**CNC gantry flame and plasma cutter**

**Who needs it**
- Jobbing shops and steel merchants that cut rings, flanges and blanks from plate in small batches. They want several equal parts at once, without paying for a large-yard machine.

**What it must do**
- Carry three flame torches and one plasma torch, each with a 32 mm barrel and up to 5 kg with its hoses.
- Take plate of 1,500 × 4,000 mm, up to 50 mm thick. Every torch must reach its full width.
- Cut with flame torches as close as 180 mm apart.
- Cut bevels up to 40° either way by flame, set by hand.
- Keep each torch at its height over warped plate.
- Traverse at 12 m/min; keep the torch path within ±0.5 mm when cutting at up to 3 m/min.
- Park 1 m clear of the table for crane loading.

**Site**
- Floor 11.5 × 5.5 m, headroom 2.8 m.
- At most 2,000 kg without plate or plasma source.
- Heat, sparks and metal dust.
- 230 V, 16 A; 1.2 kW. The plasma source has its own supply.
- Propane at 0.5 bar; oxygen at 4 and 8 bar.

**Safety**
- Emergency stops on both sides of the bridge; no restart by itself.
- On the operator's side, 500 mm for a person to stand between moving and fixed parts (ISO 13854).

**Business**
- 40 machines a year.
- Parts and labour below €28,000, without plasma source.
- We are a small builder of welded steel machines. There is no money for dies or moulds, and our mill reaches 1.2 m.

## Design

## What the plate asks of the bridge

Four torches share one beam, so the outer ones block each other's ends. With stations 160 mm apart, a width that all four reach needs 3 × 160 = 480 mm of extra travel. I give each station 2,424 mm between buffers, 2,400 between switches. The common reach is 2,400 − 480 = 1,920 mm, and the rails stand 3,200 mm apart.

Along the rails, a 4 m plate plus a parking place leads to 6,825 mm of travel.

The bridge weighs about 380 kg (estimate), 72 kg of it in the four stations. The worst case for squareness is all four beside the far leg.

## Where the money goes: drives and straight faces

| Choice | Alternative | Why it loses |
|---|---|---|
| One driven rail, plain wheels on the other | A drive on each rail | A second servo, reducer, rack and guided girder, against the cost aim |
| One Y servo; a wire rope tows the other stations | Four Y servos | Three more drives for parts that are equal anyway |
| Short milled seat bars on raw tube | Milled beam and girder | The beam is 3,440 mm long; the mill reaches 1,200 |
| Dry slat table | Water table | 200 mm of water on 1.6 × 4.5 m adds 1.4 t and breaks the mass limit |

One-sided drive has a price. Two ball blocks 1,000 mm apart must keep the beam square. At 1 m/s² the beam and stations give about 185 × 1.6 + 72 × 2.8 = 500 N m, or 500 N sideways on each block.

The far leg has two unflanged wheels, so gauge error can't bind it. It can't steady the beam along the rails either, so the beam is a 3.2 m cantilever in that direction. A 120.65 mm square tube with 6.35 mm walls has I ≈ 6.1 × 10⁶ mm⁴. At 1 m/s² its end lags about 0.5 mm from the stations and 0.6 mm from its own mass, taken as evenly spread. An 80 × 5 tube has I = 1.4 × 10⁶ mm⁴ and would lag over 4 mm. Cutting therefore runs at low acceleration; only traverses use more.

Eleven seat bars, 1,020 mm long, carry guides and racks. Jack screws level each on the raw tube, and epoxy fills the gap beneath.

## Rack drives that can't jam

Both axes use a module 1.5 rack, a 24-tooth pinion and a 25:1 planetary reducer. One pinion turn is π × 36 = 113 mm, so 12 m/min needs 106 rpm, or 2,650 at the 3,000 rpm motor.

| Axis | Motor | Force available at 90% | Set limit | Mass moved |
|---|---|---|---|---|
| X | 400 W, 1.27 N m | 1.27 × 25 × 0.9 / 0.018 = 1,600 N | 550 N | 380 kg |
| Y | 200 W, 0.64 N m | 800 N | 550 N | 72 kg |

The reducer stands on a pivot plate that a 155 N spring presses into mesh. It holds the teeth together up to 155 × 107 / (52 × tan 20°) ≈ 870 N, above the set limit. In X a cam lever lifts the pinion out, so the bridge can be pushed by hand.

From 0.2 m/s the bridge stops in 20 mm at 1 m/s². The X switch trips 45 mm before the buffers.

## Four stations on one rope

Each station is a C of three aluminium plates: a ball block on top, two eccentric rollers astride a bar below. The 3 mm rope runs over a pulley at each beam end and is fixed to the master. A thumb screw clamps a slave to the upper run to follow, or to the lower run to cut the mirror image. Unclamped, only friction keeps it parked; a lock to the beam isn't in the model yet.

## Holding height, and tilting

A 30 W gearmotor turns a Tr12x3 screw at 375 rpm: 1.1 m/min. It is rated for 350 N; torch, holder and quill weigh about 90 N. The screw locks itself, so a torch can't sink when power fails.

A capacitive ring senses the plate for each flame torch. Near a plasma arc I use arc voltage instead, and two probes on an air cylinder find the plate before the cut.

The quill has 0.05 mm of play over 140 mm of bushes. At a flame nozzle over thin plate, 360 mm lower, that is ±0.15 mm, about ±0.25 with twist.

A hand knob clamps the bevel swivel, and a pin ends its swing at ±45°.

## Pieces and how they are made

At 40 a year, stock sections and laser-cut sheet beat any casting.

| Pieces | Material | Process and what it asks |
|---|---|---|
| Rails, posts, beam, masts, table frame | S235 tube | Sawn, welded; closed tubes need vents |
| Carriage | S235 tube, 9.53 mm wall | Welded, then both block seats milled in one set-up |
| Feet, brackets, leg plates | S235 | Laser-cut; leg edges and angle brackets bent |
| Seat bars | S235 flat bar | Sawn; one milled channel gives both shoulders |
| Covers, skirt, heat shields | DC01 | Laser-cut; all but the skirt folded |
| Console shelf, gas panel | S235 sheet | Laser-cut, folded |
| Station plates, lifter blocks | 6061-T6 | Milled; light, since they are moving mass |
| Wheels, axles | C45 | Turned |
| Quills and rods; bushes | Hardened shaft; phosphor bronze | Cut to length; turned |
| Gas manifolds | Brass C360 | Sawn, drilled, washed free of oil for oxygen |
| Slats | Bare S235 | Laser-cut; replaced as they burn away |

Guides, racks, servos, reducers, lift motors, torches, regulators, control and festoon are bought.

## Hoses over 6.8 m of travel

A single hanging loop, fed from one end of this travel, would be at least 3.4 m deep, more than the headroom. The supply festoon splits it into six loops, pulled by an arm on the drive-side mast. Bunched, they still hang to about 1.5 m, where they can strike a head, and with the columns only 500 mm from the console they would hang above the operator's aisle. So the columns stand 995 mm from the console bracket and the loops 580 mm from it, beside the aisle, whose edge has yet to be painted on the floor. A second track above the beam carries each station's bundle, clamped at both ends of its loop.

Three manifolds near mid-span feed the flame torches. Two stop buttons open a safety relay that drops both contactors, and with them drives, lifters, valves and arc. A reset button must then be pressed.

## Assembly and service

1. Anchor and level the rails and the festoon columns; bed the seat bars; fit guide and rack.
2. Slide the carriage on with its blocks, then fit the end stops and the X drive.
3. Bolt the leg to the beam, lower both and bolt the beam to the carriage.
4. Fit the Y track with its ball blocks, then the stations' top plates and the Y drive.
5. Hang the bench-built lifters with their front plates, fit the rope, then the roller plates from below.
6. Fit masts, console, cabinet, hoses and cables. Test for leaks and prove the stop circuit.
7. Place the table and hook in the slats.

Slats lift out by hand, and a lift motor comes out upwards once its cap is off.

## Check against the brief

| Target | Verdict |
|---|---|
| Plate 1,500 × 4,000, all torches across it | Met: all four reach 1,560 mm of the slats' length, and the slats span 4,320 |
| 50 mm thick | Met: the raised plasma tip clears it by 23 mm, and its 2,355 kg on 25 new slats stress them to about 30 MPa of 235. The fitted flame nozzles suit 10 to 25 mm and are changed for thicker plate |
| Torches 180 apart | Met: 160 |
| Bevel 40° | Holder met, 45°. Towards the height sensor's arm the sensor touches the plate at about 25°, so it must be turned or taken off. Stations need wider spacing |
| Height over warped plate | To be tested. With the sensor off for a bevel, nothing holds it: a sensor that clears the plate at 40° is needed |
| 12 m/min | Met at 2,650 motor rpm |
| ±0.5 mm path | Not shown: quill play, beam lag, block give and rope stretch must be added up for a set cutting acceleration, then tested |
| 5 kg a torch | Met: 350 N lift for about 90 N; clamps bored for 32 mm barrels |
| Parks 1 m clear | Met: about 1.2 m, to the overhead hoses |
| Floor and headroom | Met: 10.1 × 5.24 m, 2.5 m high |
| 2,000 kg | Met by estimate: 1,600 to 1,800 kg |
| Heat, sparks, dust | Open: shields, bellows and a filtered cabinet are drawn, but guides and racks lie bare. They need covers, or a wear test that shows they don't |
| 230 V, 1.2 kW | Met by estimate: about 840 W of loads, 1,050 W with losses |
| Gas pressures | Regulators met, to 10 bar; the hoses' pressure loss with three torches lit is still to be calculated |
| Stops, no restart | Stops not met in X, where the bridge can roll on after the button is pressed, nor shown in Y; reset met by layout. Both to be proved on each machine |
| 500 mm for a person | Met: 995 between console bracket and festoon columns, the first 580 of it clear of the supply loops |
| €28,000 | Not costed; parts and labour must be priced before release. One-sided drive, the rope and the seat bars serve it |

The first two of these weak spots stay open; the third can hurt someone and must change before release, as the model still has no X brake:
- The two ball blocks give sideways in opposite directions, and the give of each grows about sixfold at the far leg. If the sum for the path fails, they must be stiffer or further apart.
- The rope stretches, so slaves follow less exactly than the master, and they can only copy or mirror it. Its stretch under three slaves' drag decides whether it must be thicker.
- X has no brake; after a power cut or an emergency stop the bridge may roll to its buffers. The carriage must have a spring-applied brake that grips the X guide, with a hand release; one in the servo, as strong as its motor, would drive the pinion out of the rack. Still to be worked out are its force, at least 380 N to stop 380 kg at 1 m/s²; what opens it, as the usual brakes for such a guide need air; and how it is freed by hand when that air is off. Y has no brake either; how far its 72 kg roll on decides whether it needs one.

design.py (build123d, millimetres) builds the pieces and their assembly, and ends with product, the parts list, where each made piece names the folder of its shop programs. Its other words: bodies: what moves as one, the first standing still; joins: how the copies of a body hold; joints: a tree, each at 0 in the pose drawn; stops: copies that meet at the end of a range; loops: pins that close a linkage; couples: gears, screws, belts and cables; followers: pushed along until they touch; springs: their two ends; cables: drawn only; order: each copy with the way it comes from, and how far; show: about six seconds of the product at work; stands: false if it is held, hung or bolted down; mounted: what a wall, door or bench holds; slings: cloth or cord fast to two bodies; yearly: how many are made in a year; spec: the ratings, loads, sizes and flows of such a product; drives: what moves each axis; tools: tool points with their payload. Part 1 of 5:

FILE: design.py
"""3000: a gantry flame and plasma cutter, driven on one side, with four torch stations and its table.

x runs along the rails, y along the beam from the leg to the drive side, z up.
"""
import math
from contextlib import contextmanager
from functools import cache

from build123d import *


# ---------------------------------------------------------------- sizes

# Stock sheet and plate
THIN, SHEET, SKIN, LIGHT, MEDIUM, STOUT, HEAVY, PLATE, THICK = 1.52, 2.28, 3.04, 4.76, 6.35, 7.94, 9.53, 12.7, 15.88
EIGHTH = 3.175  # the wall of the small tubes
SLIP, PRESS, GRIP = 0.03, 0.01, 0.02  # play of a reamed or bored seat on a stock pin or bar; grip of a seat on its bearing, and of a hole on its dowel
SEAT_608, LEAD_IN, DOWEL_CHAMFER = 22 - PRESS, 0.5, 0.4
CORNER = 1.5  # a tube's outside corner radius, in walls
CLEAR = {3: 3.4, 4: 4.5, 5: 5.5, 6: 6.6, 8: 9, 10: 11, 12: 13.5}
LOCK_WASHERS = {4: (4.3, 7, 0.5), 5: (5.3, 9, 0.6), 6: (6.4, 10, 0.7), 8: (8.4, 13, 0.8)}  # bore, outside, thickness; hidden by the head
CLINCH_HOLE, HEAD_WAY = 5.4, 11  # for an M4 clinch nut; lets a screw's head through the far wall of a tube

# Rails
GAUGE = 3200
RAIL_FROM, RAIL_LENGTH = -1490, 4170  # two lengths a side
RAIL_MIDS = [RAIL_FROM + RAIL_LENGTH / 2, RAIL_FROM + RAIL_LENGTH * 1.5]
RAIL_TO = RAIL_FROM + 2 * RAIL_LENGTH
TUBE, LOW_TOP, GIRDER_TOP, GIRDER_HIGH = 101.6, 420, 895, 88.9
POST_WIDE = 114.3
POSTS = {y: [RAIL_FROM + RAIL_LENGTH + k * pitch for k in range(-4, 5)] for y, pitch in ((0, 980), (GAUGE, 1000))}  # the middle one carries the rail's joint
FOOT, FOOT_TOP = (150, 240), 30
ANCHORS = [(x, y) for x in (-55, 55) for y in (-100, 100)]

# The track, alike on girder and beam: x across it, y along it, z from the milled face of its seat bars
TRACK, TRACK_WALL = 120.65, MEDIUM
GUIDE_X, GUIDE_WIDE, GUIDE_HIGH = -35, 20, 17.5  # size 20 profile rail
BLOCK_TOP, BLOCK_WIDE, BLOCK_LONG, BLOCK_TAPPED = 30, 44, 92, 6
BLOCK_HOLES = [(x, y) for x in (-16, 16) for y in (-25, 25)]
MODULE, TEETH, RATIO = 1.5, 24, 25
PITCH_R, PINION_X, RACK = MODULE * TEETH / 2, 11, 17
RACK_BACK = PINION_X + PITCH_R + RACK - MODULE
RACK_X, RACK_HOLE, RACK_COUNTERBORE = RACK_BACK - 7, 6, 10  # for M5, with room to set the teeth in pitch at each butt
SEAT_WIDE, SEAT_LONG, SEAT_THICK, SEAT = 101.6, 1020, HEAVY, PLATE  # SEAT: from the raw tube to the milled face
SEAT_SHOULDERS = (GUIDE_X - GUIDE_WIDE / 2, RACK_BACK)
SEAT_SCREWS, SEAT_SINK = [(16 * (-1) ** k, 300 * (k - 1.5)) for k in range(4)], 4
GUIDE_HOLES, RACK_HOLES = [60 * k for k in range(-8, 9)], [170 * (k - 2.5) for k in range(6)]  # of one seat bar
X_SEATS, X_SEAT_Z = [SEAT_LONG * (k - 3.5) for k in range(8)], GIRDER_TOP + SEAT
X_GUIDE_HOLES, X_RACK_HOLES = [[mid + v for mid in X_SEATS for v in row] for row in (GUIDE_HOLES, RACK_HOLES)]
GIRDER_STOP, X_GUIDE_HALF = 2050, len(X_SEATS) * SEAT_LONG / 2
STOP, STOP_SCREWS = (63.5, 25.4, 69.85), (-24, 24)
BUFFER_LONG = 25
DECK = BLOCK_TOP + PLATE  # top of the plates that ride on the blocks
BUFFER_Z = BLOCK_TOP + PLATE / 2

# Limit switches stand upright behind the track: that of X rides over two cams, those of Y sense a flag on each outer station
SWITCH_X, SWITCH_LONG, SWITCH_HOLE, SWITCH_GAP = 80, 50, 8.5, 1.5
X_OVERRUN, Y_OVERRUN = 45, 12  # they trip so far before the buffers
ANGLE, ANGLE_SCREWS, ANGLE_SCREW_Z, CAM_LONG, CAM_TOP = (32, 48), (-12, 12), -36, 70, 6
FLAG_ENDS, FLAG_WIDE, FLAG_SCREWS = (-10, SWITCH_X + 12), 30, (-2, 12)

# Rack drive, about the pinion's axis
PIVOT_X, PIVOT_Y = PITCH_R, 52  # on the rack's pitch line, so that the driving force doesn't lift the pinion
SPRING_Y, TAIL, TAIL_HALF, PLATE_EDGE, RELEASE = -55, -15, 10, 38, 4.4
SPRING_FACE = PIVOT_X + (TAIL - PIVOT_X) * math.cos(math.radians(RELEASE)) - (PIVOT_Y - SPRING_Y + TAIL_HALF) * math.sin(math.radians(RELEASE))
SPRING_BLOCK, SPRING_BORE, SPRING_SEAT, SPRING_SCREWS = (48, 34.925, 19.05), 41, 3, (-11.5, 11.5)
SPRING_SCREW_X = SPRING_FACE - SPRING_BLOCK[0] / 2
SPRING_FITTED, SPRING_FREE, SPRING_D, SPRING_WIRE, SPRING_COILS = SPRING_BORE + TAIL - SPRING_FACE + SPRING_SEAT, 69, 12, 2, 17
REDUCER_LONG, REDUCER_SUNK, REDUCER_NOSE, REDUCER_OUT, OUTPUT_D = 90, 6, 19, 48, 16
REDUCER_FACE, REDUCER_RECESS = DECK + THICK - REDUCER_SUNK, 60.5
PINION_Z, PINION_LONG, PINION_HUB, PINION_SCREW_Z, KEY_TOP = 1, 30, 30, 25, 10
REDUCER_HOLES = [(x * 26 / math.sqrt(2), y * 26 / math.sqrt(2)) for x in (-1, 1) for y in (-1, 1)]
SERVO_HOLES = [(x * 35 / math.sqrt(2), y * 35 / math.sqrt(2)) for x in (-1, 1) for y in (-1, 1)]  # 60 flange, 70 circle
SERVO_LONG = {400: 110, 200: 90}
ECCENTRIC_R, THROW, LEVER, LEVER_WIDE, LEVER_SWING, PAST_CENTRE, LEVER_STOP_R = 16, 5, 80, 20, 100, 10, 28
LEVER_AT = (PLATE_EDGE + 1 + ECCENTRIC_R, -3)  # in mesh, the cam stands 1 clear of the pivot plate
LEVER_PIN, LEVER_STOP_ANGLE = 8, 80
PIVOT_BLANK = 19.05  # pivot plate and release cam are faced from this
GUARD, GUARD_HALF, GUARD_GAP, GUARD_SCREWS, PINION_WAY = (-32, 39), 40, 3, [(-18, -28), (24, 28)], 50

# Drive carriage: x as in the product, y from the girder's middle, z from the tube's underside
CARRIAGE_FROM, CARRIAGE_TO, CARRIAGE_WIDE, CARRIAGE_HIGH = -470, 700, 152.4, 88.9
BLOCK_SEAT, BLOCK_SEAT_LONG = 1, 96  # milled under the tube for each block
CARRIAGE_Z = X_SEAT_Z + BLOCK_TOP - BLOCK_SEAT
CARRIAGE_TOP = CARRIAGE_Z + CARRIAGE_HIGH
X_BLOCKS, X_DRIVE, DRIVE_PLATE = (-400, 600), 780, 190
X_SWITCH, BRIDGE_EARTH = 868, (716, -45)
END_SCREWS = [(y, z) for z in (HEAVY / 2, CARRIAGE_HIGH - HEAVY / 2) for y in (-40, 40)]
END_DROP, END_RISE, END_KNOB = 10, 3, (58, 72)
X_RANGE = [round(RAIL_MIDS[0] - GIRDER_STOP + STOP[1] / 2 + BUFFER_LONG - CARRIAGE_FROM + LIGHT, 2), round(RAIL_MIDS[1] + GIRDER_STOP - STOP[1] / 2 - BUFFER_LONG - CARRIAGE_TO - DRIVE_PLATE - LIGHT, 2)]
CAMS = [round(mid - X_SWITCH - end + side * (X_OVERRUN - CAM_LONG / 2)) for mid, end, side in zip(RAIL_MIDS, X_RANGE, (-1, 1))]  # each from its girder's middle
SKIRT_TOP, SKIRT_HIGH, SKIRT_SCREWS, SKIRT_SCREW_Z = 52, 104, (-430, -70, 290, 650), 38
FLANGE, FLANGE_SCREWS = (240, 150), [(x, y) for x in (-95, 95) for y in (-45, 45)]
FLANGE_DOWEL, FLANGE_DOWELS = 12, [(-95, 0), (95, 0)]
BRACKET_SCREWS = [(x, -45) for x in (-340, -250, -160, 165)]

# Beam: x and y as in the product, z from its axis
BEAM_FROM, BEAM_TO = -55, 3385
BEAM_BOTTOM = CARRIAGE_TOP + PLATE
BEAM_Z, BEAM_TOP, HALF = BEAM_BOTTOM + TRACK / 2, BEAM_BOTTOM + TRACK, TRACK / 2
Y_SEATS, Y_SEAT_Z = [567 + k * SEAT_LONG for k in range(3)], BEAM_TOP + SEAT
Y_STOPS, Y_GUIDE, Y_RACK = (46, 3128), (Y_SEATS[0] - SEAT_LONG // 2, Y_SEATS[-1] + SEAT_LONG // 2), (380, 2980)
STOP_POST, STOP_BUSH = (16, 40), (28, 15)  # across, high
Y_GUIDE_HOLES = [mid + v for mid in Y_SEATS for v in GUIDE_HOLES]
Y_RACK_HOLES = [mid + v for mid in Y_SEATS for v in RACK_HOLES if Y_RACK[0] < mid + v < Y_RACK[1]]
BAR_X, BAR, BAR_ENDS, BAR_SINK = -40, (15.875, 28.575), (70, 3110), 11.4
BAR_HOLES = [150 + k * 480 for k in range(7)]
SHIELD_LONG, SHIELD_MIDS, SHIELD_SCREWS, SHIELD_SCREW_Z = 1500, (849, 2351), (-700, 0, 700), -42
CAP_SCREWS = [(x, z) for x in (-46, 46) for z in (-46, 46)]
ROPE_D, ROPE_X, ROPE_R, PULLEYS = 3, -74, 31, (5, 3298)
PULLEY_RIM, PULLEY_ROOT, PULLEY_GROOVE, PULLEY_BORE, SPACER_BORE = ROPE_R + 2, ROPE_R - ROPE_D / 2, 3.15, 19, 8.2
COVER_DEEP, COVER_HIGH, COVER_LONG, COVER_SCREWS = 25, 78, 78, [(-51, z) for z in (-22, 22)]
TAKE_UP, TAKEN_UP = 30, 6  # of the far pulley, in all and as drawn
COVER_AT = (PULLEYS[0], PULLEYS[1] - TAKEN_UP + TAKE_UP)
TENSION_SLOT, TENSION_TAIL, TENSION_SCREWS = -46, -86, (-11, 11)  # from the pulley's axis
TENSION_Y = PULLEYS[1] - TAKEN_UP + TENSION_SLOT
JACK_BLOCK, JACK_Y, JACK_AXIS, JACK_SCREWS = (44, 19.05, PLATE), PULLEYS[1] - TAKEN_UP + TENSION_TAIL - 12, 5, (-14, 14)
MASTS, MAST, MAST_FROM, MAST_TOP, MAST_SCREWS = (-8, 3305), 31.75, 1043, 2100, (-40, 40)
MAST_X = HALF + MAST / 2
ARM_LONG, HOSE_TRACK_X, TOP_BAR_Z = 385, -290, 2050
ARM_HOLE = HALF - HOSE_TRACK_X  # from an arm's root to its track
HOSE_CLAMPS, CLAMP_DROP, CLAMP_EARS = {1: 1860, 2: 1700, 3: 1540, 4: 1220}, 84, (-60, 60)  # under the top bar, one for each station
TROLLEYS, TROLLEY_SHARE = {1: 2240, 2: 2080, 3: 1460, 4: 440}, 0.65
MANIFOLD_Y, MANIFOLD_Z, MANIFOLD_XS, MANIFOLD = 1370, 1085, (140, 180, 220), (25.4, 140, 38.1)
MANIFOLD_PORTS, MANIFOLD_SCREWS, MANIFOLD_BORE_Z = (40, 0, -40), (-55, 55), 22
MANIFOLD_BRACKET_SCREWS, JUNCTION, JUNCTION_SCREWS = [(y, 40) for y in (-130, 50)], (175, -135), (-57, 57)
JUNCTION_PLUGS, JUNCTION_HIGH = [(19 * k, y) for y in (17, -17) for k in range(-2, 3)], 54
G_QUARTER, G_THREE_EIGHTHS = 13.157, 16.662  # G1/4, G3/8
STOP_BOX, STOP_BOX_AT, STOP_BOX_SCREWS = (64, 46), (130, 6), (-42, 42)  # behind the beam at the leg end
STOP_BOX_GLAND = (17, STOP_BOX[0] / 2, 20)

# Leg: z as in the product
LEG_FOOT, LEG_HEAD, LEG_THICK, LEG_BOTTOM, LEG_KNEE = 400, 110, 105, 430, 510
LEG_TOP, LEG_INSIDE = BEAM_BOTTOM - PLATE, LEG_THICK - 2 * SKIN
LEG_SCREWS = [(x, y) for x in (-32, 32) for y in (-32, 0)]
WHEEL_D, WHEEL_WIDE, AXLES = 75, 40, (-147, 147)
WHEEL_BORES, WHEEL_SEAT, AXLE_D, AXLE_COLLAR, AXLE_TAPPED, SLEEVE_BORE = (24, 28 - PRESS), 8, 12, 15, 18, 12.1  # 6001 bearings
AXLE_Z = LOW_TOP + WHEEL_D / 2
SCRAPER_HIGH, SCRAPER_SCREWS, SCRAPER_SCREW_Z = 34, (-30, 30), 444

# Stations: x and z as in the product, y from the station's middle. Station 2 is the master.
STATIONS, MASTER = {1: 2260, 2: 2090, 3: 1285, 4: 145}, 2
STATION_HALF, BUMPER, BUMPER_Z = 75, 10, 1160
PITCH = 2 * STATION_HALF + BUMPER
NEAR_END, FAR_END = Y_STOPS[0] + STOP_BUSH[0] / 2 + STATION_HALF, Y_STOPS[1] - STOP_BUSH[0] / 2 - STATION_HALF
TRAVEL = {k: [round(NEAR_END + (4 - k) * PITCH - y, 2), round(FAR_END - (k - 1) * PITCH - y, 2)] for k, y in STATIONS.items()}
Y_SWITCHES = [NEAR_END - STATION_HALF + Y_OVERRUN, FAR_END + STATION_HALF - Y_OVERRUN]
FLAG_YS = {4: FLAG_WIDE / 2 - STATION_HALF, 1: STATION_HALF - FLAG_WIDE / 2}
PLATE_FRONT, PLATE_BOTTOM, PLATE_TOP = -101, 994, Y_SEAT_Z + DECK
PLATE_BACK = PLATE_FRONT + PLATE
TOP_PLATE_TO, MASTER_PLATE_TO, FOOT_PLATE_TO, EDGE_SCREWS = 20, 90, 0, (-60, 60)
ROLLER_D, ECCENTRIC = 19, 11
ROLLER_XS = [BAR_X + side * (BAR[0] + ROLLER_D + 0.04) / 2 for side in (-1, 1)]
ROPE_CLAMP, ROPE_CLAMP_SCREWS, ROPE_WAY, PAD, PAD_BORE, THUMB_LONG = (22.225, 19.05, 44), (-15, 15), 4.5, (11.9, 10), (12.2, 15), 150
FOLLOW, MIRROR, ANCHOR = (-60, ROPE_R), (60, -ROPE_R), (60, ROPE_R)  # places of rope clamps: y, and z from the beam's axis
HOOD_FRONT, HOOD_BACK, HOOD_TOP, HOOD_GAP, HOOD_SCREWS = -86, 50, 1447, 3, (-62, 35)

# Lifter, about the quill's axis
HOUSING, HOUSING_BOTTOM, HOUSING_TOP = 88.9, 1000, 1464
QUILL_X = PLATE_FRONT - HOUSING / 2
LIFT_DOWN, LIFT_UP = 100, 50
CORE, CORE_HIGH, CORE_BEVEL = 78, 50, 4  # the three blocks inside the housing, clear of its weld bead at its least size
CORE_BACK = HOUSING / 2 - EIGHTH  # a guide block lies on the housing's back wall
GUIDE_Z = 1075
GUIDE_SCREWS = [(y, z) for z in (10, 40) for y in (-22, 22)]
LIFTER_SCREWS = [(y, GUIDE_Z + z) for y, z in GUIDE_SCREWS] + [(y, HOUSING_BOTTOM + z) for y, z in GUIDE_SCREWS[2:]]
QUILL_D, QUILL_WALL, BUSH_D, BUSH_FLANGE, BUSH_NOSE = 31.75, 6.35, 38, 3, 12
CARRIER_Z, CARRIER_HIGH, NUT_FLANGE, NUT_SCREWS = GUIDE_Z + CORE_HIGH + BUSH_FLANGE + LIFT_DOWN, 19, 8, (-23, 23)
MOTOR_BLOCK_Z = CARRIER_Z + CARRIER_HIGH + NUT_FLANGE + LIFT_UP
CARRIER_HALF, CARRIER_FLANK, CARRIER_BORE = (30, 39), 46, QUILL_D - 0.06  # its flanks lie at x + y = CARRIER_FLANK
ROD_D, ROD_YS, ROD_SUNK, ROD_SEAT = 12.7, (29, -29), 25, 8
ROD_Z = GUIDE_Z + CORE_HIGH - ROD_SUNK
ROD_BORE, ROD_BUSH = ROD_D + SLIP, 15.08
LIFT_SWITCH, LIFT_SWITCH_R, LIFT_SWITCH_TURN, LIFT_SWITCH_HOLES = (10, 18, 14), 38.5, 135, (-5, 5)
SWITCH_SPACER = 5  # above the upper switch, so that it sees the carrier before the nut's flange meets the motor block
BUSH_BORE, BUSH_PRESS, BUSH_NOSE_D, BUSH_FLANGE_D = QUILL_D + 0.05, BUSH_D + 0.05, BUSH_D - 1, 44
THRUST_Z, LEAD, MOTOR_LONG = 4, 3, 95
CIRCLIP_Z, CIRCLIP_GROOVE, COUPLING_Z, COUPLING_WAY = THRUST_Z + 7, (23, 1.1), 16.5, 24  # DIN 472 for a 22 bore
MOTOR_HOLES = [(x * 17.5 / math.sqrt(2), y * 17.5 / math.sqrt(2)) for x in (-1, 1) for y in (-1, 1)]
MOTOR_PILOT, MOTOR_DOWEL, MOTOR_DOWELS, MOTOR_DOWEL_SUNK = 25, 4, [(0, -20), (0, 20)], 6
MOTOR_END, SUPPRESSOR = MOTOR_BLOCK_Z + CORE_HIGH + LIGHT + MOTOR_LONG, (28, 6)
TIE_SCREWS, PLUG_AT = [(29, -29), (-29, 29)], (-27, -27)
BOX, BOX_Z, BOX_CABLE = (8 + 1.6 + 35 + THIN, 80, 120), 1120, (-25, 1164)
GROMMET, SENSOR_LEADS = 16.5, -24
BOARD, BOARD_Z, BOARD_STAND, BOARD_THICK = (66, 84), 1108, 8, 1.6
BOARD_HOLES = [(x, y) for x in (-27, 27) for y in (-36, 36)]
LIFTER_SOCKETS = {"supply": (-9, 35), "motor": (14, 35), "height": (20, 2), "switches": (-11, -35), "sensor": (11, -35)}
EYE_WIRE, EYE_STEM, EYE_R, EYE_NECK, EYE_TURN = 6.35, 130, 35, 12, 300

# Torch holder: x from the quill's axis, z as in the product
SWIVEL_Z, HEAD, HEAD_BELOW, QUILL_IN = 826, (57.15, 50.8, 103), 34, 40
HEAD_TOP = SWIVEL_Z - HEAD_BELOW + HEAD[2]
HEAD_SLIT, HEAD_RELIEF, PINCH_X, PINCH_BELOW, SWIVEL_RECESS, THRUST_RACE = EIGHTH, 2, 22, (10, 28), (42, 0.5), 4
QUILL_Z, QUILL_TOP = HEAD_TOP - QUILL_IN, CARRIER_Z + CARRIER_HIGH
ARM_WIDE, ARM_HIGH, TILT_X, EAR, SHOULDER, TORCH_X = 38.1, 44.45, -101, 20, 33, -170
BEVEL, TILT, PIN_R, PIN_D, PIN_SUNK, PIN_SLOT, PIN_SLOT_DEEP = 45, (-45, 5), 13, 6, 17, 9.525, 8
BARREL, CLAMP_R, CLAMP_LUG, CLAMP_SLIT, CLAMP_SCREW = 32, 25, (42, 12.5), 2, 32
OXY_TIP, OXY_BARREL, OXY_VALVES, OXY_TOP, PLASMA_TIP, PLASMA_TOP = 696, 775, 1050, 1110, 648, 930
INLETS = [((-8, 14), G_THREE_EIGHTHS), ((-8, -14), G_QUARTER), ((16, 0), G_THREE_EIGHTHS)]  # fuel, preheat and cutting oxygen
PROBE_OUT, PROBE_TURN, SENSOR_HOLDER_Z, PROBE_HOLDER_Z, RING_Z = 48, 130, 788, 724, 710
PLASMA_BODY, PROBE_DROP, CYLINDER_Y, CYLINDER_Z, CYLINDER_NOSE, CYLINDER_TOP = 36, 40, -36, 788, 16, 100
ROD_END = PROBE_HOLDER_Z - 8 - CYLINDER_Z
SENSOR_TIP, INSULATOR, TIP_FLATS, TIP_LUGS = 12, 8, 4.3, 1.2

# Console: x and y as in the product
BRACKET_TOP = CARRIAGE_TOP + HEAVY
SHELF_X, SHELF_Y, SHELF_TOP, SHELF_FOOT = (-390, 110), (3395, 3945), 1213, 24
SHELF_SCREWS = [(x, y) for x in (-350, 90) for y in (SHELF_Y[0] - 15, SHELF_Y[1] + 15)]
CNC, CNC_AT, CNC_SCREWS, CNC_STOP = (145, 280, 160), (-300, 3790), [(x, y) for x in (-50, 50) for y in (-110, 110)], (-112, 30)
PANEL_X, PANEL_Y, PANEL, PANEL_DEEP = -125, 3655, (470, 340), (50, 80)
PANEL_FOOT = 26
PANEL_SCREWS = [(x, side * (PANEL[0] / 2 - 14)) for x in (17, 67) for side in (-1, 1)]
REGULATORS, REGULATOR_Z, REGULATOR_SCREWS, GAUGE_X = (140, 0, -140), 300, (-28, 28), 26
PANEL_VALVES, NEEDLE_TAILS, NEEDLE_LONG, RESET_AT = [(-115, 155), (-115, 80)], (-12, 12), 48, (-90, 245)

# Cabinet, from the middle of its floor
CABINET, CABINET_AT, CABINET_LIP = (460, 360, 320), (450, 90), 26
CABINET_SCREWS = [(x, y) for x in (-195, 195) for y in (-135, -45)]
COVER_FIXINGS = (-170, 170)
GLANDS = {"junction": (-90, 160), "stop": (-30, 160), "start": (30, 160), "valves": (90, 160), "Y servo": (-60, 220), "mains": (0, 220), "control": (60, 220)}
SERVO_GLAND, SMALL_GLANDS = (30, 160), {"earth": (-20, 100), "X switch": (30, 100)}  # in the rear wall
MAIN_SWITCH, FAN_AT, OUTLET_AT, AIR_HOLE = (100, 250), (-70, 220), (-120, 240), 72
FAN_SCREWS, FILTER = [(x * 71.5 / 2, y * 71.5 / 2) for x in (-1, 1) for y in (-1, 1)], (92, 12)  # 80 fan
COVER_EAVES, SEAL_LIP, SEAL_GRIP, SEAL_PINCH, SEAL_SQUEEZE = 3, 2, 8, 0.2, 1
TRAY_EARTH, COVER_EARTH, TOOTHED, LUG, LUG_LONG = (-140, 70), (150, 200), 0.8, 2, 30
AMPS, AMP_Y, AMP_SCREWS = (-70, 10), 90, (-72, 72)
DIN_Y, DIN_SCREWS, DIN_FROM, END_BRACKET = -90, (-190, 190), -171, 9.5
VALVE_BOARD, VALVE_BOARD_AT = (120, 80), (140, 90)
VALVE_BOARD_HOLES = [(x, y) for x in (-54, 54) for y in (-34, 34)]
VALVE_SOCKETS = {"supply": (-41, -32), "signals": (25, -32), "panel": (-34.5, 32), "torches": (29, 32)}

# Supply festoon. Its columns stand so far out that the loops, too, hang over 500 clear of the console (ISO 13854)
COLUMN, COLUMN_Y, COLUMN_TOP, COLUMNS = 63.5, 5000, 2500, [1160 + k * 2355 for k in range(4)]
FESTOON_ENDS, FESTOON_PITCH, FESTOON_LOOPS = (-950, 8580), 1370, 6
FESTOON_XS = [MAST_X + k * FESTOON_PITCH for k in range(FESTOON_LOOPS + 1)]  # tow trolley, trolleys, end clamp
FESTOON_Y, SUPPLY_Z = COLUMN_Y - COLUMN / 2 - ARM_HOLE, COLUMN_TOP - 10 - MAST
HOSE_TRACK, SUPPLY_TRACK = (30, 32, 2), (63, 63, 4)  # wide, high, wall
HOSE_SADDLE, LEAD_SADDLE, SUPPLY_SADDLE = (80, 40), (160, 40), (160, 64)  # across, half as long; they bend each line at three diameters or more
SADDLE_DROP, SUPPLY_DROP, SADDLE_ROOM = 130, 190, 38
TOW_DROP, TOW_WINDOW, TOW_ARM_END = 106, (MAST + 1, 64), FESTOON_Y + 70
TOW_Z = SUPPLY_Z - TOW_DROP

# Table
TABLE_X, TABLE_Y, TABLE_TOP = (-420, 4080), (280, 1880), 620
FRAME, TABLE_LEG, SLAT = (63.5, 190.5), 165.1, (MEDIUM, 1900, 76.2)
COMB_BACK, COMB_HIGH, COMB_INSET, SLAT_INSET = 15, 45, 15, 10
TONGUE, SLAT_SHIFT = 17, 20  # a slat is dropped in and pushed so far, which hooks it under the near comb's top bar
FRAME_TOP = TABLE_TOP - SLAT[2] - COMB_BACK
FRAME_BOTTOM = FRAME_TOP - FRAME[1]
BAY = (TABLE_X[1] - TABLE_X[0] - FRAME[0]) / 2
SLAT_PITCH, SLAT_FIRST, SLATS = 160, -330, 28
CHUTE_TOP, CHUTE_FOOT, CHUTE_GAP, WORK_LEAD = 1690, 1040, 10, (1450, 300)
WORK_THICK, RING_D = 20, 150

# ---------------------------------------------------------------- features

UP, DOWN, XP, XM, YP, YM = Rot(0, 0, 0), Rot(180, 0, 0), Rot(0, 90, 0), Rot(0, -90, 0), Rot(-90, 0, 0), Rot(90, 0, 0)
CUT = Mode.SUBTRACT
ON_BASE, UNDER_TOP = (Align.CENTER, Align.CENTER, Align.MIN), (Align.CENTER, Align.CENTER, Align.MAX)


def block(x0, x1, y0, y1, z0, z1, mode=Mode.ADD):
    with Locations(((x0 + x1) / 2, (y0 + y1) / 2, (z0 + z1) / 2)):
        Box(abs(x1 - x0), abs(y1 - y0), abs(z1 - z0), mode=mode)


def bosses(points, way, d, length):
    """Round bosses that rise from the points along way."""
    with Locations(*[Pos(*p) * way for p in points]):
        Cylinder(d / 2, length, align=ON_BASE)


def holes(points, way, d, depth):
    """Holes sunk at the points of a face that looks along way."""
    with Locations(*[Pos(*p) * way for p in points]):
        Cylinder(d / 2, depth, align=UNDER_TOP, mode=CUT)


def bored_seat(point, d, depth):
    """A bore from above, with its lead-in."""
    with Locations(point):
        CounterSinkHole(d / 2, d / 2 + LEAD_IN, depth, 90)


def level(points, z, x=0, y=0):
    return [(x + a, y + b, z) for a, b in points]


def through(plane, x, y, z):
    return Plane((x, y, z), plane.x_dir, plane.z_dir)


def polar(r, angle):
    return r * math.cos(math.radians(angle)), r * math.sin(math.radians(angle))


def tube_section(w, h, wall):
    with BuildSketch() as section:
        RectangleRounded(w, h, CORNER * wall)
        RectangleRounded(w - 2 * wall, h - 2 * wall, (CORNER - 1) * wall, mode=CUT)
    return section.sketch


def outline(points, radius=0):
    with BuildSketch() as shape:
        Polygon(*points, align=None)
        if radius:
            fillet(shape.vertices(), radius)
    return shape.sketch


def hexagon(across_flats):
    with BuildSketch() as shape:
        RegularPolygon(across_flats / 2, 6, major_radius=False)
    return shape.sketch


def bend_radius(t):
    return 1.25 * t


def folded(points, t):
    """The section of a bent sheet: one face follows the points, and the metal lies to their left."""
    line = [Vector(*p) for p in points]
    lefts = [Vector(0, 0, 1).cross(b - a).normalized() for a, b in zip(line, line[1:])]
    pairs = list(zip([lefts[0]] + lefts, lefts + [lefts[-1]]))
    other = [p + (a + b) * (t / (1 + a.dot(b))) for p, (a, b) in zip(line, pairs)]
    with BuildSketch() as section:
        Polygon(*[(p.X, p.Y) for p in line + other[::-1]], align=None)
        for p, q, (a, b) in list(zip(line, other, pairs))[1:-1]:
            outer, inner = (p, q) if a.cross(b).Z > 0 else (q, p)
            fillet(section.vertices().sort_by_distance(outer)[0], bend_radius(t) + t)
            fillet(section.vertices().sort_by_distance(inner)[0], bend_radius(t))
    return section.sketch


def setback(t):
    """From a bent corner's outside to where the flat begins."""
    return bend_radius(t) + t


def half_section(points):
    """(radius, z) points, to be revolved about z."""
    return Plane.XZ * outline(points)


def slot_points(start, end):
    """Ends and middle of the slot in which a stop pin swings from start to end, in degrees from straight down."""
    spare = math.degrees((PIN_SLOT - PIN_D) / 2 / PIN_R)
    return [polar(PIN_R, angle - 90) for angle in (start + spare, (start + end) / 2, end - spare)]


def arc_slot(start, end):
    with BuildSketch() as slot:
        with BuildLine():
            path = ThreePointArc(*slot_points(start, end))
        SlotArc(path, PIN_SLOT)
    return slot.sketch


def drive_holes(z):
    """In a plate under a rack drive, from the pinion's axis: its way through, the pivot, the hold-down, the spring block's screws."""
    return [((0, 0, z), PINION_WAY), ((PIVOT_X, PIVOT_Y, z), 8), ((PIVOT_X, SPRING_Y, z), 8), *[((SPRING_SCREW_X, SPRING_Y + y, z), 5) for y in SPRING_SCREWS]]


def lever_stops():
    return [(LEVER_AT[0] + u, LEVER_AT[1] + v) for u, v in (polar(LEVER_STOP_R, side * LEVER_STOP_ANGLE) for side in (-1, 1))]


def lift_switch_screws():
    (x, y), (dx, dy) = polar(LIFT_SWITCH_R, LIFT_SWITCH_TURN), polar(1, LIFT_SWITCH_TURN + 90)
    return [(x + v * dx, y + v * dy) for v in LIFT_SWITCH_HOLES]


# ---------------------------------------------------------------- standard parts

@cache
def cap_screw(d, length):
    head, key = {3: (5.5, 2.5), 4: (7, 3), 5: (8.5, 4), 6: (10, 5), 8: (13, 6), 10: (16, 8)}[d]
    with BuildPart() as screw:
        revolve(half_section([(0, -length), (0.4 * d, -length), (d / 2, 0.1 * d - length), (d / 2, 0), (head / 2, 0), (head / 2, 0.9 * d), (0.45 * head, d), (0, d)]), Axis.Z)
        extrude(Pos(0, 0, d) * hexagon(key), -0.55 * d, mode=CUT)
    return screw.part


@cache
def button_screw(d, length):
    head, high, key = {3: (5.7, 1.65, 2), 4: (7.6, 2.2, 2.5), 5: (9.5, 2.75, 3), 6: (10.5, 3.3, 4), 8: (14, 4.4, 5)}[d]
    with BuildPart() as screw:
        with BuildSketch(Plane.XZ):
            with BuildLine():
                Polyline((0.25 * head, high), (0, high), (0, -length), (d / 2, -length), (d / 2, 0), (head / 2, 0), (head / 2, 0.15 * high))
                RadiusArc((0.25 * head, high), (head / 2, 0.15 * high), 0.6 * head)
            make_face()
        revolve(axis=Axis.Z)
        extrude(Pos(0, 0, high) * hexagon(key), -0.6 * high, mode=CUT)
    return screw.part


@cache
def countersunk_screw(d, length):
    head = 2.24 * d
    with BuildPart() as screw:
        revolve(half_section([(0, -length), (d / 2, -length), (d / 2, (d - head) / 2), (head / 2, 0), (0, 0)]), Axis.Z)
        extrude(hexagon(0.6 * d), -0.4 * d, mode=CUT)
    return screw.part


@cache
def set_screw(d, length):
    with BuildPart() as screw:
        revolve(half_section([(0, -length), (0.38 * d, -length), (d / 2, 0.12 * d - length), (d / 2, 0), (0, 0)]), Axis.Z)
        extrude(hexagon(d / 2), -0.45 * d, mode=CUT)
    return screw.part


@cache
def nut(d, across_flats, high):
    with BuildPart() as part:
        extrude(hexagon(across_flats), high)
        holes([(0, 0, high)], UP, d, high)
    return part.part


@cache
def make_clinch_nut():
    with BuildPart() as part:
        bosses([(0, 0, 0)], UP, 7.9, 2)
        bosses([(0, 0, 0)], DOWN, CLINCH_HOLE, 0.9)
        holes([(0, 0, 2)], UP, 4, 2.9)
    return part.part


@cache
def ring(bore, outside, high):
    with BuildPart() as part:
        bosses([(0, 0, 0)], UP, outside, high)
        holes([(0, 0, high)], UP, bore, high)
    return part.part


@cache
def dowel(d, length):
    with BuildPart() as pin:
        bosses([(0, 0, 0)], UP, d, length)
        chamfer(pin.edges().filter_by(GeomType.CIRCLE), DOWEL_CHAMFER)
    return pin.part


@cache
def outer_ring(inner, outside, wide):
    """A sealed ball bearing's outer ring, with its balls and seals."""
    r, seal = inner / 2 + 0.02, outside / 2 - 1.5
    with BuildPart() as part:
        revolve(half_section([(r, 0.3), (seal, 0.3), (seal, 0), (outside / 2, 0), (outside / 2, wide), (seal, wide), (seal, wide - 0.3), (r, wide - 0.3)]), Axis.Z)
    return part.part


@cache
def standoff(length):
    """Hexagon standoff M3, male and female."""
    with BuildPart() as part:
        extrude(hexagon(5.5), length)
        bosses([(0, 0, 0)], DOWN, 3, 6)
        holes([(0, 0, length)], UP, 3, 6)
    return part.part


@cache
def make_anchor():
    # An M12 floor anchor with its levelling nut; the part in the floor is left out
    with BuildPart() as anchor:
        bosses([(0, 0, 0)], UP, 12, 75)
        extrude(Pos(0, 0, FOOT_TOP - PLATE) * hexagon(18), -10.8)
    return anchor.part


# ---------------------------------------------------------------- rails

@cache
def upright(w, h, wall, length):
    with BuildPart() as post:
        extrude(tube_section(w, h, wall), length)
    return post.part


def make_short_post():
    return upright(POST_WIDE, TUBE, LIGHT, LOW_TOP - TUBE - FOOT_TOP)


def make_tall_post():
    return upright(POST_WIDE, TUBE, LIGHT, GIRDER_TOP - GIRDER_HIGH - FOOT_TOP)


def make_column():
    return upright(COLUMN, COLUMN, EIGHTH, COLUMN_TOP - FOOT_TOP)


@cache
def make_foot():
    with BuildPart() as foot:
        with BuildSketch():
            RectangleRounded(*FOOT, 6)
        extrude(amount=PLATE)
        holes(level(ANCHORS, PLATE), UP, 14, PLATE)
        holes([(0, 0, PLATE)], UP, 20, PLATE)  # vents and drains the post
    return foot.part


@cache
def make_low_rail():
    with BuildPart() as rail:
        extrude(Plane.YZ * tube_section(TUBE, TUBE, LIGHT), RAIL_LENGTH / 2, both=True)
    return rail.part


@cache
def make_girder():
    """Its +y end is the rail's end: the far girder is the near one turned round."""
    with BuildPart() as girder:
        extrude(through(Plane.ZX, 0, 0, -GIRDER_HIGH / 2) * tube_section(GIRDER_HIGH, TRACK, TRACK_WALL), RAIL_LENGTH / 2, both=True)
        holes([(u, mid + v - RAIL_LENGTH / 2, 0) for mid in X_SEATS if mid > 0 for u, v in SEAT_SCREWS], UP, 6, TRACK_WALL)
        holes([(u, GIRDER_STOP, 0) for u in STOP_SCREWS], UP, 6, TRACK_WALL)
        for cam, side, way in zip(CAMS, (1, -1), (XP, XM)):
            holes([(side * HALF, side * cam + v, SEAT + CAM_TOP + ANGLE_SCREW_Z) for v in ANGLE_SCREWS], way, 5, TRACK_WALL)
    return girder.part


@cache
def make_seat_bar():
    """Gives guide and rack a true face and a shoulder each. Jack screws level it on the raw tube until its bed has set."""
    with BuildPart() as bar:
        block(-SEAT_WIDE / 2, SEAT_WIDE / 2, -SEAT_LONG / 2, SEAT_LONG / 2, -SEAT_THICK, PLATE - SEAT_THICK)
        block(*SEAT_SHOULDERS, -SEAT_LONG / 2, SEAT_LONG / 2, 0, PLATE, CUT)
        holes([(GUIDE_X, v, 0) for v in GUIDE_HOLES] + [(RACK_X, v, 0) for v in RACK_HOLES], UP, 5, SEAT_THICK)
        holes(level(SEAT_SCREWS, 0), UP, CLEAR[6], SEAT_THICK)
        holes(level(SEAT_SCREWS, 0), UP, HEAD_WAY, SEAT_SINK)
        holes([(-u, v, 0) for u, v in SEAT_SCREWS], UP, 6, SEAT_THICK)  # for the jack screws
    return bar.part


@cache
def make_seat_bed():
    with BuildPart() as bed:
        block(-SEAT_WIDE / 2, SEAT_WIDE / 2, -SEAT_LONG / 2, SEAT_LONG / 2, -SEAT, -SEAT_THICK)
        holes(level(SEAT_SCREWS, 0), UP, CLEAR[6], SEAT)
    return bed.part


@cache
def tube_cap(high, wide):
    with BuildPart() as cap:
        with BuildSketch() as plate:
            Rectangle(high, wide)
            chamfer(plate.vertices(), 7)
            with Locations((high / 2 - 12, 0)):
                Circle(2, mode=CUT)  # vent
        extrude(amount=SKIN)
    return cap.part


def make_low_rail_cap():
    return tube_cap(TUBE, TUBE)


def make_girder_cap():
    return tube_cap(GIRDER_HIGH, TRACK)


@cache
def guide_rail(start, end, screws):
    with BuildPart() as rail:
        block(-GUIDE_WIDE / 2, GUIDE_WIDE / 2, start, end, 0, GUIDE_HIGH)
        for side in (-1, 1):
            block(side * (GUIDE_WIDE / 2 - 2), side * GUIDE_WIDE, start, end, 7, 12, CUT)
        holes([(0, v, GUIDE_HIGH) for v in screws], UP, 6, GUIDE_HIGH)
        holes([(0, v, GUIDE_HIGH) for v in screws], UP, 9.5, 8.5)
    return rail.part


def make_x_guide():
    # Guide and rack come in lengths that are butted; each is drawn as one
    return guide_rail(-X_GUIDE_HALF, X_GUIDE_HALF, tuple(X_GUIDE_HOLES))


def make_y_guide():
    return guide_rail(*Y_GUIDE, tuple(Y_GUIDE_HOLES))


@cache
def make_guide_carriage():
    """A long ball block, size 20, with its wipers."""
    half, play = BLOCK_LONG / 2, 0.02
    with BuildPart() as carriage:
        block(-BLOCK_WIDE / 2, BLOCK_WIDE / 2, 13 - half, half - 13, 4.6, BLOCK_TOP)
        block(1 - BLOCK_WIDE / 2, BLOCK_WIDE / 2 - 1, -half, half, 4.6, BLOCK_TOP - 1)
        block(2 - GUIDE_WIDE / 2 - play, GUIDE_WIDE / 2 - 2 + play, -half, half, 0, GUIDE_HIGH, CUT)
        for z0, z1 in ((0, 7 + play), (12 - play, GUIDE_HIGH + play)):
            block(-GUIDE_WIDE / 2 - play, GUIDE_WIDE / 2 + play, -half, half, z0, z1, CUT)
        holes(level(BLOCK_HOLES, BLOCK_TOP), UP, 5, BLOCK_TAPPED)
    return carriage.part


@cache
def rack(start, end, screws):
    # A bought rack, drawn to its pitch line
    with BuildPart() as bar:
        block(PINION_X + PITCH_R + 0.02, RACK_BACK, start, end, 0, RACK)
        holes([(RACK_X, v, RACK) for v in screws], UP, RACK_HOLE, RACK)
        holes([(RACK_X, v, RACK) for v in screws], UP, RACK_COUNTERBORE, 5.5)
    return bar.part


def make_x_rack():
    return rack(-X_GUIDE_HALF, X_GUIDE_HALF, tuple(X_RACK_HOLES))


def make_y_rack():
    return rack(*Y_RACK, tuple(Y_RACK_HOLES))


@cache
def make_stop_block():
    wide, thick, high = STOP
    with BuildPart() as stop:
        Box(wide, thick, high, align=ON_BASE)
        holes([(u, 0, high) for u in STOP_SCREWS], UP, CLEAR[6], high)
        holes([(0, thick / 2, SEAT + BUFFER_Z)], YP, 6, thick)
    return stop.part


@cache
def buffer(d, high, thread, length):
    with BuildPart() as part:
        bosses([(0, 0, 0)], UP, d, high)
        fillet(part.edges().sort_by(Axis.Z)[-1], 2)
        bosses([(0, 0, 0)], DOWN, thread, length)
    return part.part


@cache
def make_limit_switch():
    """Inductive, M8; its sensing face is at z = 0."""
    with BuildPart() as switch:
        bosses([(0, 0, 0)], DOWN, 8, SWITCH_LONG)
    return switch.part


@cache
def limit_angle(long, switch):
    """x from the back of girder or beam; z = 0 is the angle's top."""
    out, down = ANGLE
    with BuildPart() as angle:
        extrude(Plane.XZ * folded([(out, 0), (0, 0), (0, -down)], SKIN), long / 2, both=True)
        holes([(SKIN, y, ANGLE_SCREW_Z) for y in ANGLE_SCREWS], XP, CLEAR[5], SKIN)
        if switch:
            holes([(SWITCH_X - HALF, 0, 0)], UP, SWITCH_HOLE, SKIN)
    return angle.part


def make_limit_cam():
    return limit_angle(CAM_LONG, False)


def make_switch_bracket():
    return limit_angle(42, True)


@cache
def make_switch_flag():
    with BuildPart() as flag:
        extrude(outline([(x, side * FLAG_WIDE / 2) for x, side in zip(FLAG_ENDS + FLAG_ENDS[::-1], (-1, -1, 1, 1))], 3), SKIN)
        holes([(x, 0, SKIN) for x in FLAG_SCREWS], UP, CLEAR[4], SKIN)
    return flag.part


# ---------------------------------------------------------------- rack drive

@cache
def make_pivot_plate():
    with BuildPart() as plate:
        with BuildSketch() as plan:
            Polygon((-36, -28), (TAIL, -39), (TAIL, SPRING_Y - TAIL_HALF), (PLATE_EDGE, SPRING_Y - TAIL_HALF), (PLATE_EDGE, PIVOT_Y + 12), (4, PIVOT_Y + 12), (-36, 28), align=None)
            fillet([v for v in plan.vertices() if (v.X, v.Y) != (TAIL, SPRING_Y - TAIL_HALF)], 7)
            with Locations((PIVOT_X + 4, SPRING_Y)):
                SlotOverall(22, 11, mode=CUT)  # the hold-down's shoulder
        extrude(amount=THICK)
        holes([(0, 0, THICK)], UP, REDUCER_RECESS, REDUCER_SUNK)
        bored_seat((0, 0, THICK - REDUCER_SUNK), 40, THICK)  # the reducer's pilot
        holes([(PIVOT_X, PIVOT_Y, THICK)], UP, 10, THICK)
        holes(level(REDUCER_HOLES, 0), DOWN, CLEAR[5], THICK)
        holes(level(REDUCER_HOLES, 0), DOWN, 9.5, 6)
        holes([(TAIL, SPRING_Y, THICK / 2)], XM, SPRING_D + 0.5, SPRING_SEAT)
    return plate.part


@cache
def make_release_cam():
    """Lifts the X pinion out of the rack. At the end of its swing it is past centre, and the mesh spring keeps it there."""
    with BuildPart() as cam:
        with BuildSketch():
            with Locations(polar(THROW, 180 + PAST_CENTRE - LEVER_SWING / 2)):
                Circle(ECCENTRIC_R)
            SlotCenterPoint((LEVER / 2, 0), (LEVER, 0), LEVER_WIDE)
        extrude(amount=THICK)
        holes([(0, 0, THICK)], UP, 10, THICK)
        holes([(LEVER, 0, THICK)], UP, 6, THICK)
    return cam.part


@cache
def make_pinion_guard():
    """Hangs round the X pinion, with a notch for the rack; z = 0 is the seat."""
    (near, far), half, t, top, low = GUARD, GUARD_HALF, THIN, BLOCK_TOP, GUARD_GAP
    with BuildPart() as guard:
        extrude(Plane.XZ * folded([(far, low + PLATE - SEAT_THICK), (far, top), (near, top), (near, low)], t), half - setback(t), both=True)
        extrude(Plane.YZ.offset(near + setback(t)) * folded([(half, low), (half, top), (-half, top), (-half, low)], t), far - near - 2 * setback(t))
        block(PITCH_R - MODULE - GUARD_GAP, far - setback(t), -half, half, 0, RACK + GUARD_GAP, CUT)
        holes([(0, 0, top)], UP, PINION_WAY, t)
        holes(level(GUARD_SCREWS, top), UP, CLEAR[4], t)
    return guard.part


@cache
def make_shoulder_screw():
    """ISO 7379, 10 x 16, M8; z = 0 is the shoulder's foot."""
    with BuildPart() as screw:
        revolve(half_section([(0, -13), (4, -13), (4, 0), (4.98, 0), (4.98, 16), (8, 16), (8, 23), (0, 23)]), Axis.Z)
        extrude(Pos(0, 0, 23) * hexagon(5), -4, mode=CUT)
    return screw.part


@cache
def make_ball_knob():
    with BuildPart() as knob:
        with Locations((0, 0, 20)):
            Sphere(12.5)
        bosses([(0, 0, 0)], UP, 12, 12)
        bosses([(0, 0, 0)], DOWN, 6, 12)
    return knob.part


@cache
def make_spring_block():
    long, wide, high = SPRING_BLOCK
    with BuildPart() as seat:
        block(-long, 0, -wide / 2, wide / 2, 0, high)
        holes([(0, 0, THICK / 2)], XP, SPRING_D + 0.5, SPRING_BORE)
        holes([(-long / 2, y, high) for y in SPRING_SCREWS], UP, CLEAR[5], high)
    return seat.part


def make_mesh_spring():
    return ring(SPRING_D - 2 * SPRING_WIRE, SPRING_D, SPRING_FITTED)


@cache
def make_reducer_case():
    with BuildPart() as case:
        bosses([(0, 0, 0)], UP, 60, REDUCER_LONG - 25)
        bosses([(0, 0, 0)], DOWN, 40, REDUCER_NOSE)
        with BuildSketch(Plane.XY.offset(REDUCER_LONG - 25)):
            RectangleRounded(60, 60, 4)
        extrude(amount=25)
        holes([(0, 0, -REDUCER_NOSE)], DOWN, OUTPUT_D + 0.06, REDUCER_NOSE + 5)
        holes([(0, 0, REDUCER_LONG - 4)], UP, 30.06, REDUCER_LONG - 9)
        holes([(0, 0, REDUCER_LONG)], UP, 26, 4)
        holes([(0, 0, REDUCER_LONG)], UP, 50, 3)
        holes(level(REDUCER_HOLES, 0), DOWN, 5, 12)
        holes(level(SERVO_HOLES, REDUCER_LONG), UP, 5, 14)
    return case.part


@cache
def make_reducer_output():
    with BuildPart() as output:
        bosses([(0, 0, 5.03)], UP, 30, 44.9)
        bosses([(0, 0, 5.03)], DOWN, OUTPUT_D, REDUCER_OUT + 5.03)
        block(0, KEY_TOP, -2.5, 2.5, 2 - REDUCER_OUT, 24 - REDUCER_OUT)  # key 5 x 5 x 22
    return output.part


@cache
def make_reducer_input():
    with BuildPart() as hub:
        bosses([(0, 0, 50)], UP, 30, REDUCER_LONG - 54.03)
        holes([(0, 0, REDUCER_LONG - 4.03)], UP, 14, 28)
    return hub.part


@cache
def make_pinion():
    """z = 0 is the seat."""
    # A stock pinion with hub, through bore and keyway, drawn to its pitch circle
    top = PINION_Z + PINION_LONG
    with BuildPart() as pinion:
        bosses([(0, 0, PINION_Z)], UP, 2 * PITCH_R, RACK)
        bosses([(0, 0, PINION_Z)], UP, PINION_HUB, PINION_LONG)
        holes([(0, 0, top)], UP, OUTPUT_D, PINION_LONG)
        block(0, KEY_TOP + 0.3, -2.5, 2.5, PINION_Z, top, CUT)
        holes([(PINION_HUB / 2, 0, PINION_SCREW_Z)], XP, 5, PINION_HUB / 2 - KEY_TOP)
    return pinion.part


@cache
def servo_case(watts):
    long = SERVO_LONG[watts]
    with BuildPart() as case:
        with BuildSketch():
            RectangleRounded(60, 60, 4)
        extrude(amount=long - 22)
        holes(level(SERVO_HOLES, long), UP, 15, long - 8)
        holes(level(SERVO_HOLES, 8), UP, CLEAR[5], 8)
        bosses([(0, 0, 0)], DOWN, 50, 3)
        bosses([(0, 0, long - 22)], UP, 54, 22)  # encoder
        block(29, 42, -10, 10, long - 46, long - 24)  # keyed socket for power and encoder
        holes([(0, 0, -3)], DOWN, 14.06, 11)
        holes([(0, 0, long - 30)], UP, 30.06, long - 38)
    return case.part


@cache
def servo_rotor(watts):
    with BuildPart() as rotor:
        bosses([(0, 0, 8.03)], UP, 30, SERVO_LONG[watts] - 38.06)
        bosses([(0, 0, 8.03)], DOWN, 14, 38)
    return rotor.part

# ---------------------------------------------------------------- drive carriage

@cache
def make_carriage_tube():
    block_screws = [(x - v, GUIDE_X + u) for x in X_BLOCKS for u, v in BLOCK_HOLES]
    with BuildPart() as tube:
        extrude(through(Plane.YZ, CARRIAGE_FROM, 0, CARRIAGE_HIGH / 2) * tube_section(CARRIAGE_WIDE, CARRIAGE_HIGH, HEAVY), CARRIAGE_TO - CARRIAGE_FROM)
        for x in X_BLOCKS:
            block(x - BLOCK_SEAT_LONG / 2, x + BLOCK_SEAT_LONG / 2, -CARRIAGE_WIDE / 2, CARRIAGE_WIDE / 2, 0, BLOCK_SEAT, CUT)
        holes(level(block_screws, 0), DOWN, CLEAR[5], HEAVY)
        holes(level(block_screws, CARRIAGE_HIGH), UP, HEAD_WAY, HEAVY)  # ways for the driver
        holes(level(FLANGE_SCREWS, CARRIAGE_HIGH), UP, 10, HEAVY)
        holes(level(FLANGE_DOWELS, CARRIAGE_HIGH), UP, FLANGE_DOWEL - GRIP, HEAVY)
        holes(level(BRACKET_SCREWS, CARRIAGE_HIGH), UP, 8, HEAVY)
        holes(level(CABINET_SCREWS, CARRIAGE_HIGH, *CABINET_AT), UP, 6, HEAVY)
        holes(level([(x, DIN_Y) for x in DIN_SCREWS], CARRIAGE_HIGH, *CABINET_AT), UP, 5, HEAVY)
        holes([(x, -CARRIAGE_WIDE / 2, SKIRT_SCREW_Z) for x in SKIRT_SCREWS], YM, 5, HEAVY)
        holes([(CARRIAGE_FROM, y, z) for y, z in END_SCREWS], XM, 5, 16)
    return tube.part


@cache
def make_drive_plate():
    # Welded to the carriage's rear end
    with BuildPart() as plate:
        block(CARRIAGE_TO, CARRIAGE_TO + DRIVE_PLATE, -60, SWITCH_X + 12, 0, PLATE)
        holes([(X_SWITCH, SWITCH_X, PLATE)], UP, SWITCH_HOLE, PLATE)
        holes([(*BRIDGE_EARTH, PLATE)], UP, CLEAR[8], PLATE)
        for (u, v, z), d in drive_holes(PLATE) + [((*LEVER_AT, PLATE), 8)] + [(p, LEVER_PIN - GRIP) for p in level(lever_stops(), PLATE)] + [(p, 4) for p in level(GUARD_SCREWS, PLATE)]:
            holes([(X_DRIVE - v, PINION_X + u, z)], UP, d, PLATE)
        holes([(CARRIAGE_TO + DRIVE_PLATE, y, PLATE / 2) for y, _ in END_SCREWS[:2]], XP, 5, 16)
    return plate.part


@cache
def make_end_plate():
    with BuildPart() as plate:
        with BuildSketch(Plane.YZ):
            with Locations((0, (CARRIAGE_HIGH + END_RISE - END_DROP) / 2)):
                RectangleRounded(CARRIAGE_WIDE, CARRIAGE_HIGH + END_RISE + END_DROP, 6)
        extrude(amount=LIGHT)
        holes([(LIGHT, y, z) for y, z in END_SCREWS], XP, CLEAR[5], LIGHT)
        holes([(LIGHT, *END_KNOB)], XP, 5, LIGHT)
    return plate.part


@cache
def make_skirt():
    low = SKIRT_TOP - SKIRT_HIGH
    with BuildPart() as skirt:
        extrude(Plane.XZ * outline([(CARRIAGE_FROM, SKIRT_TOP), (CARRIAGE_FROM, low + 36), (CARRIAGE_FROM + 28, low), (CARRIAGE_TO - 28, low), (CARRIAGE_TO, low + 36), (CARRIAGE_TO, SKIRT_TOP)], 3), THIN)
        holes([(x, 0, SKIRT_SCREW_Z) for x in SKIRT_SCREWS], YP, CLEAR[5], THIN)
    return skirt.part


# ---------------------------------------------------------------- beam and leg

def cover_screws():
    """y and z of the pulley covers' screws, at the leg end and the drive end."""
    return [(pulley + side * y, z) for pulley, side in zip(COVER_AT, (1, -1)) for y, z in COVER_SCREWS]


@cache
def make_beam():
    with BuildPart() as beam:
        extrude(through(Plane.ZX, 0, BEAM_FROM, 0) * tube_section(TRACK, TRACK, TRACK_WALL), BEAM_TO - BEAM_FROM)
        holes([(u, mid + v, HALF) for mid in Y_SEATS for u, v in SEAT_SCREWS], UP, 6, TRACK_WALL)
        holes([(0, y, HALF) for y in Y_STOPS], UP, 8, TRACK_WALL)
        holes(level(LEG_SCREWS, HALF), UP, 15, TRACK_WALL)  # ways for the driver
        holes(level(LEG_SCREWS, -HALF), DOWN, CLEAR[8], TRACK_WALL)
        holes([(BAR_X, y, -HALF) for y in BAR_HOLES], DOWN, 5, TRACK_WALL)
        holes([(-HALF, PULLEYS[0], 0)], XM, 8, TRACK_WALL)
        holes([(-HALF, TENSION_Y, z) for z in TENSION_SCREWS], XM, 6, TRACK_WALL)
        holes([(-HALF, JACK_Y, z) for z in JACK_SCREWS], XM, 5, TRACK_WALL)
        holes([(-HALF, y, z) for y, z in cover_screws()], XM, 4, TRACK_WALL)
        holes([(HALF, mid + y, SHIELD_SCREW_Z) for mid in SHIELD_MIDS for y in SHIELD_SCREWS], XP, 5, TRACK_WALL)
        holes([(HALF, y, z) for y in MASTS for z in MAST_SCREWS], XP, 6, TRACK_WALL)
        holes([(HALF, MANIFOLD_Y + y, MANIFOLD_Z + z - BEAM_Z) for y, z in MANIFOLD_BRACKET_SCREWS], XP, 6, TRACK_WALL)
        holes([(HALF, STOP_BOX_AT[0] + y, STOP_BOX_AT[1]) for y in STOP_BOX_SCREWS], XP, 5, TRACK_WALL)
        holes([(HALF, at + y, HALF + SEAT + ANGLE_SCREW_Z) for at in Y_SWITCHES for y in ANGLE_SCREWS], XP, 5, TRACK_WALL)
    return beam.part


def make_stop_post():
    return ring(SPACER_BORE, *STOP_POST)


def make_stop_bush():
    return ring(SPACER_BORE, *STOP_BUSH)


@cache
def make_beam_flange():
    with BuildPart() as flange:
        with BuildSketch():
            RectangleRounded(*FLANGE, 8)
        extrude(amount=PLATE)
        holes(level(FLANGE_SCREWS, PLATE), UP, CLEAR[10], PLATE)
        holes(level(FLANGE_DOWELS, PLATE), UP, FLANGE_DOWEL + SLIP, PLATE)
    return flange.part


@cache
def make_cap_frame():
    # Welded into the beam's end, against one wall, and dressed flush; it takes the cap's screws
    spare = 0.6
    side = TRACK - 2 * TRACK_WALL - spare
    with BuildPart() as frame:
        with BuildSketch():
            with Locations((spare / 2, 0)):
                RectangleRounded(side, side, 4)
            Circle(44, mode=CUT)
        extrude(amount=MEDIUM)
        holes(level(CAP_SCREWS, MEDIUM), UP, 5, MEDIUM)
    return frame.part


@cache
def make_beam_cap():
    with BuildPart() as cap:
        with BuildSketch():
            RectangleRounded(TRACK, TRACK, 4)
            with Locations(*CAP_SCREWS):
                Circle(CLEAR[5] / 2, mode=CUT)
        extrude(amount=SKIN)
    return cap.part


@cache
def make_lower_bar():
    with BuildPart() as bar:
        block(-BAR[0] / 2, BAR[0] / 2, *BAR_ENDS, -BAR[1], 0)
        with Locations(*[Pos(0, y, -BAR[1]) * DOWN for y in BAR_HOLES]):
            CounterSinkHole(CLEAR[5] / 2, BAR_SINK / 2, counter_sink_angle=90)
    return bar.part


@cache
def make_heat_shield():
    """x from the beam's back, z from its axis."""
    knee, reach, slope = -128, 136, 13
    with BuildPart() as shield:
        section = folded([(0, SHIELD_SCREW_Z + 12), (0, knee), (-reach, knee - reach * math.tan(math.radians(slope)))], THIN)
        extrude(Plane.XZ * section, SHIELD_LONG / 2, both=True)
        holes([(THIN, y, SHIELD_SCREW_Z) for y in SHIELD_SCREWS], XP, CLEAR[5], THIN)
    return shield.part


@cache
def make_rope_pulley():
    """z = 0 is the rope's plane."""
    rim, root, side, bore = PULLEY_RIM, PULLEY_ROOT, PULLEY_GROOVE / 2, PULLEY_BORE / 2
    with BuildPart() as pulley:
        revolve(half_section([(bore, -5), (rim, -5), (rim, -side), (root, -side), (root, side), (rim, side), (rim, 5), (SEAT_608 / 2 + 0.5, 5), (SEAT_608 / 2, 4.5), (SEAT_608 / 2, -3.5), (bore, -3.5)]), Axis.Z)
    return pulley.part


PULLEY_STAND = -ROPE_X - HALF - 3.5  # from the beam's face to the pulley's bearing


def make_pulley_spacer():
    return ring(SPACER_BORE, 12, PULLEY_STAND)


def make_tension_spacer():
    return ring(SPACER_BORE, 12, PULLEY_STAND - STOUT)


@cache
def make_tension_plate():
    # A jack screw pushes it along the beam to tighten the rope
    with BuildPart() as plate:
        extrude(outline([(-20, TENSION_TAIL), (20, TENSION_TAIL), (20, 16), (-20, 16)], 4), STOUT)
        with BuildSketch():
            with Locations(*[(x, TENSION_SLOT - TAKE_UP / 2) for x in TENSION_SCREWS]):
                SlotCenterToCenter(TAKE_UP, CLEAR[6], rotation=90)
        extrude(amount=STOUT, mode=CUT)
        holes([(0, 0, STOUT)], UP, 8, STOUT)
    return plate.part


@cache
def make_jack_block():
    long, wide, high = JACK_BLOCK
    with BuildPart() as jack:
        Box(long, wide, high, align=ON_BASE)
        holes([(0, wide / 2, JACK_AXIS)], YP, 6, wide)
        holes([(x, 0, high) for x in JACK_SCREWS], UP, CLEAR[5], high)
    return jack.part
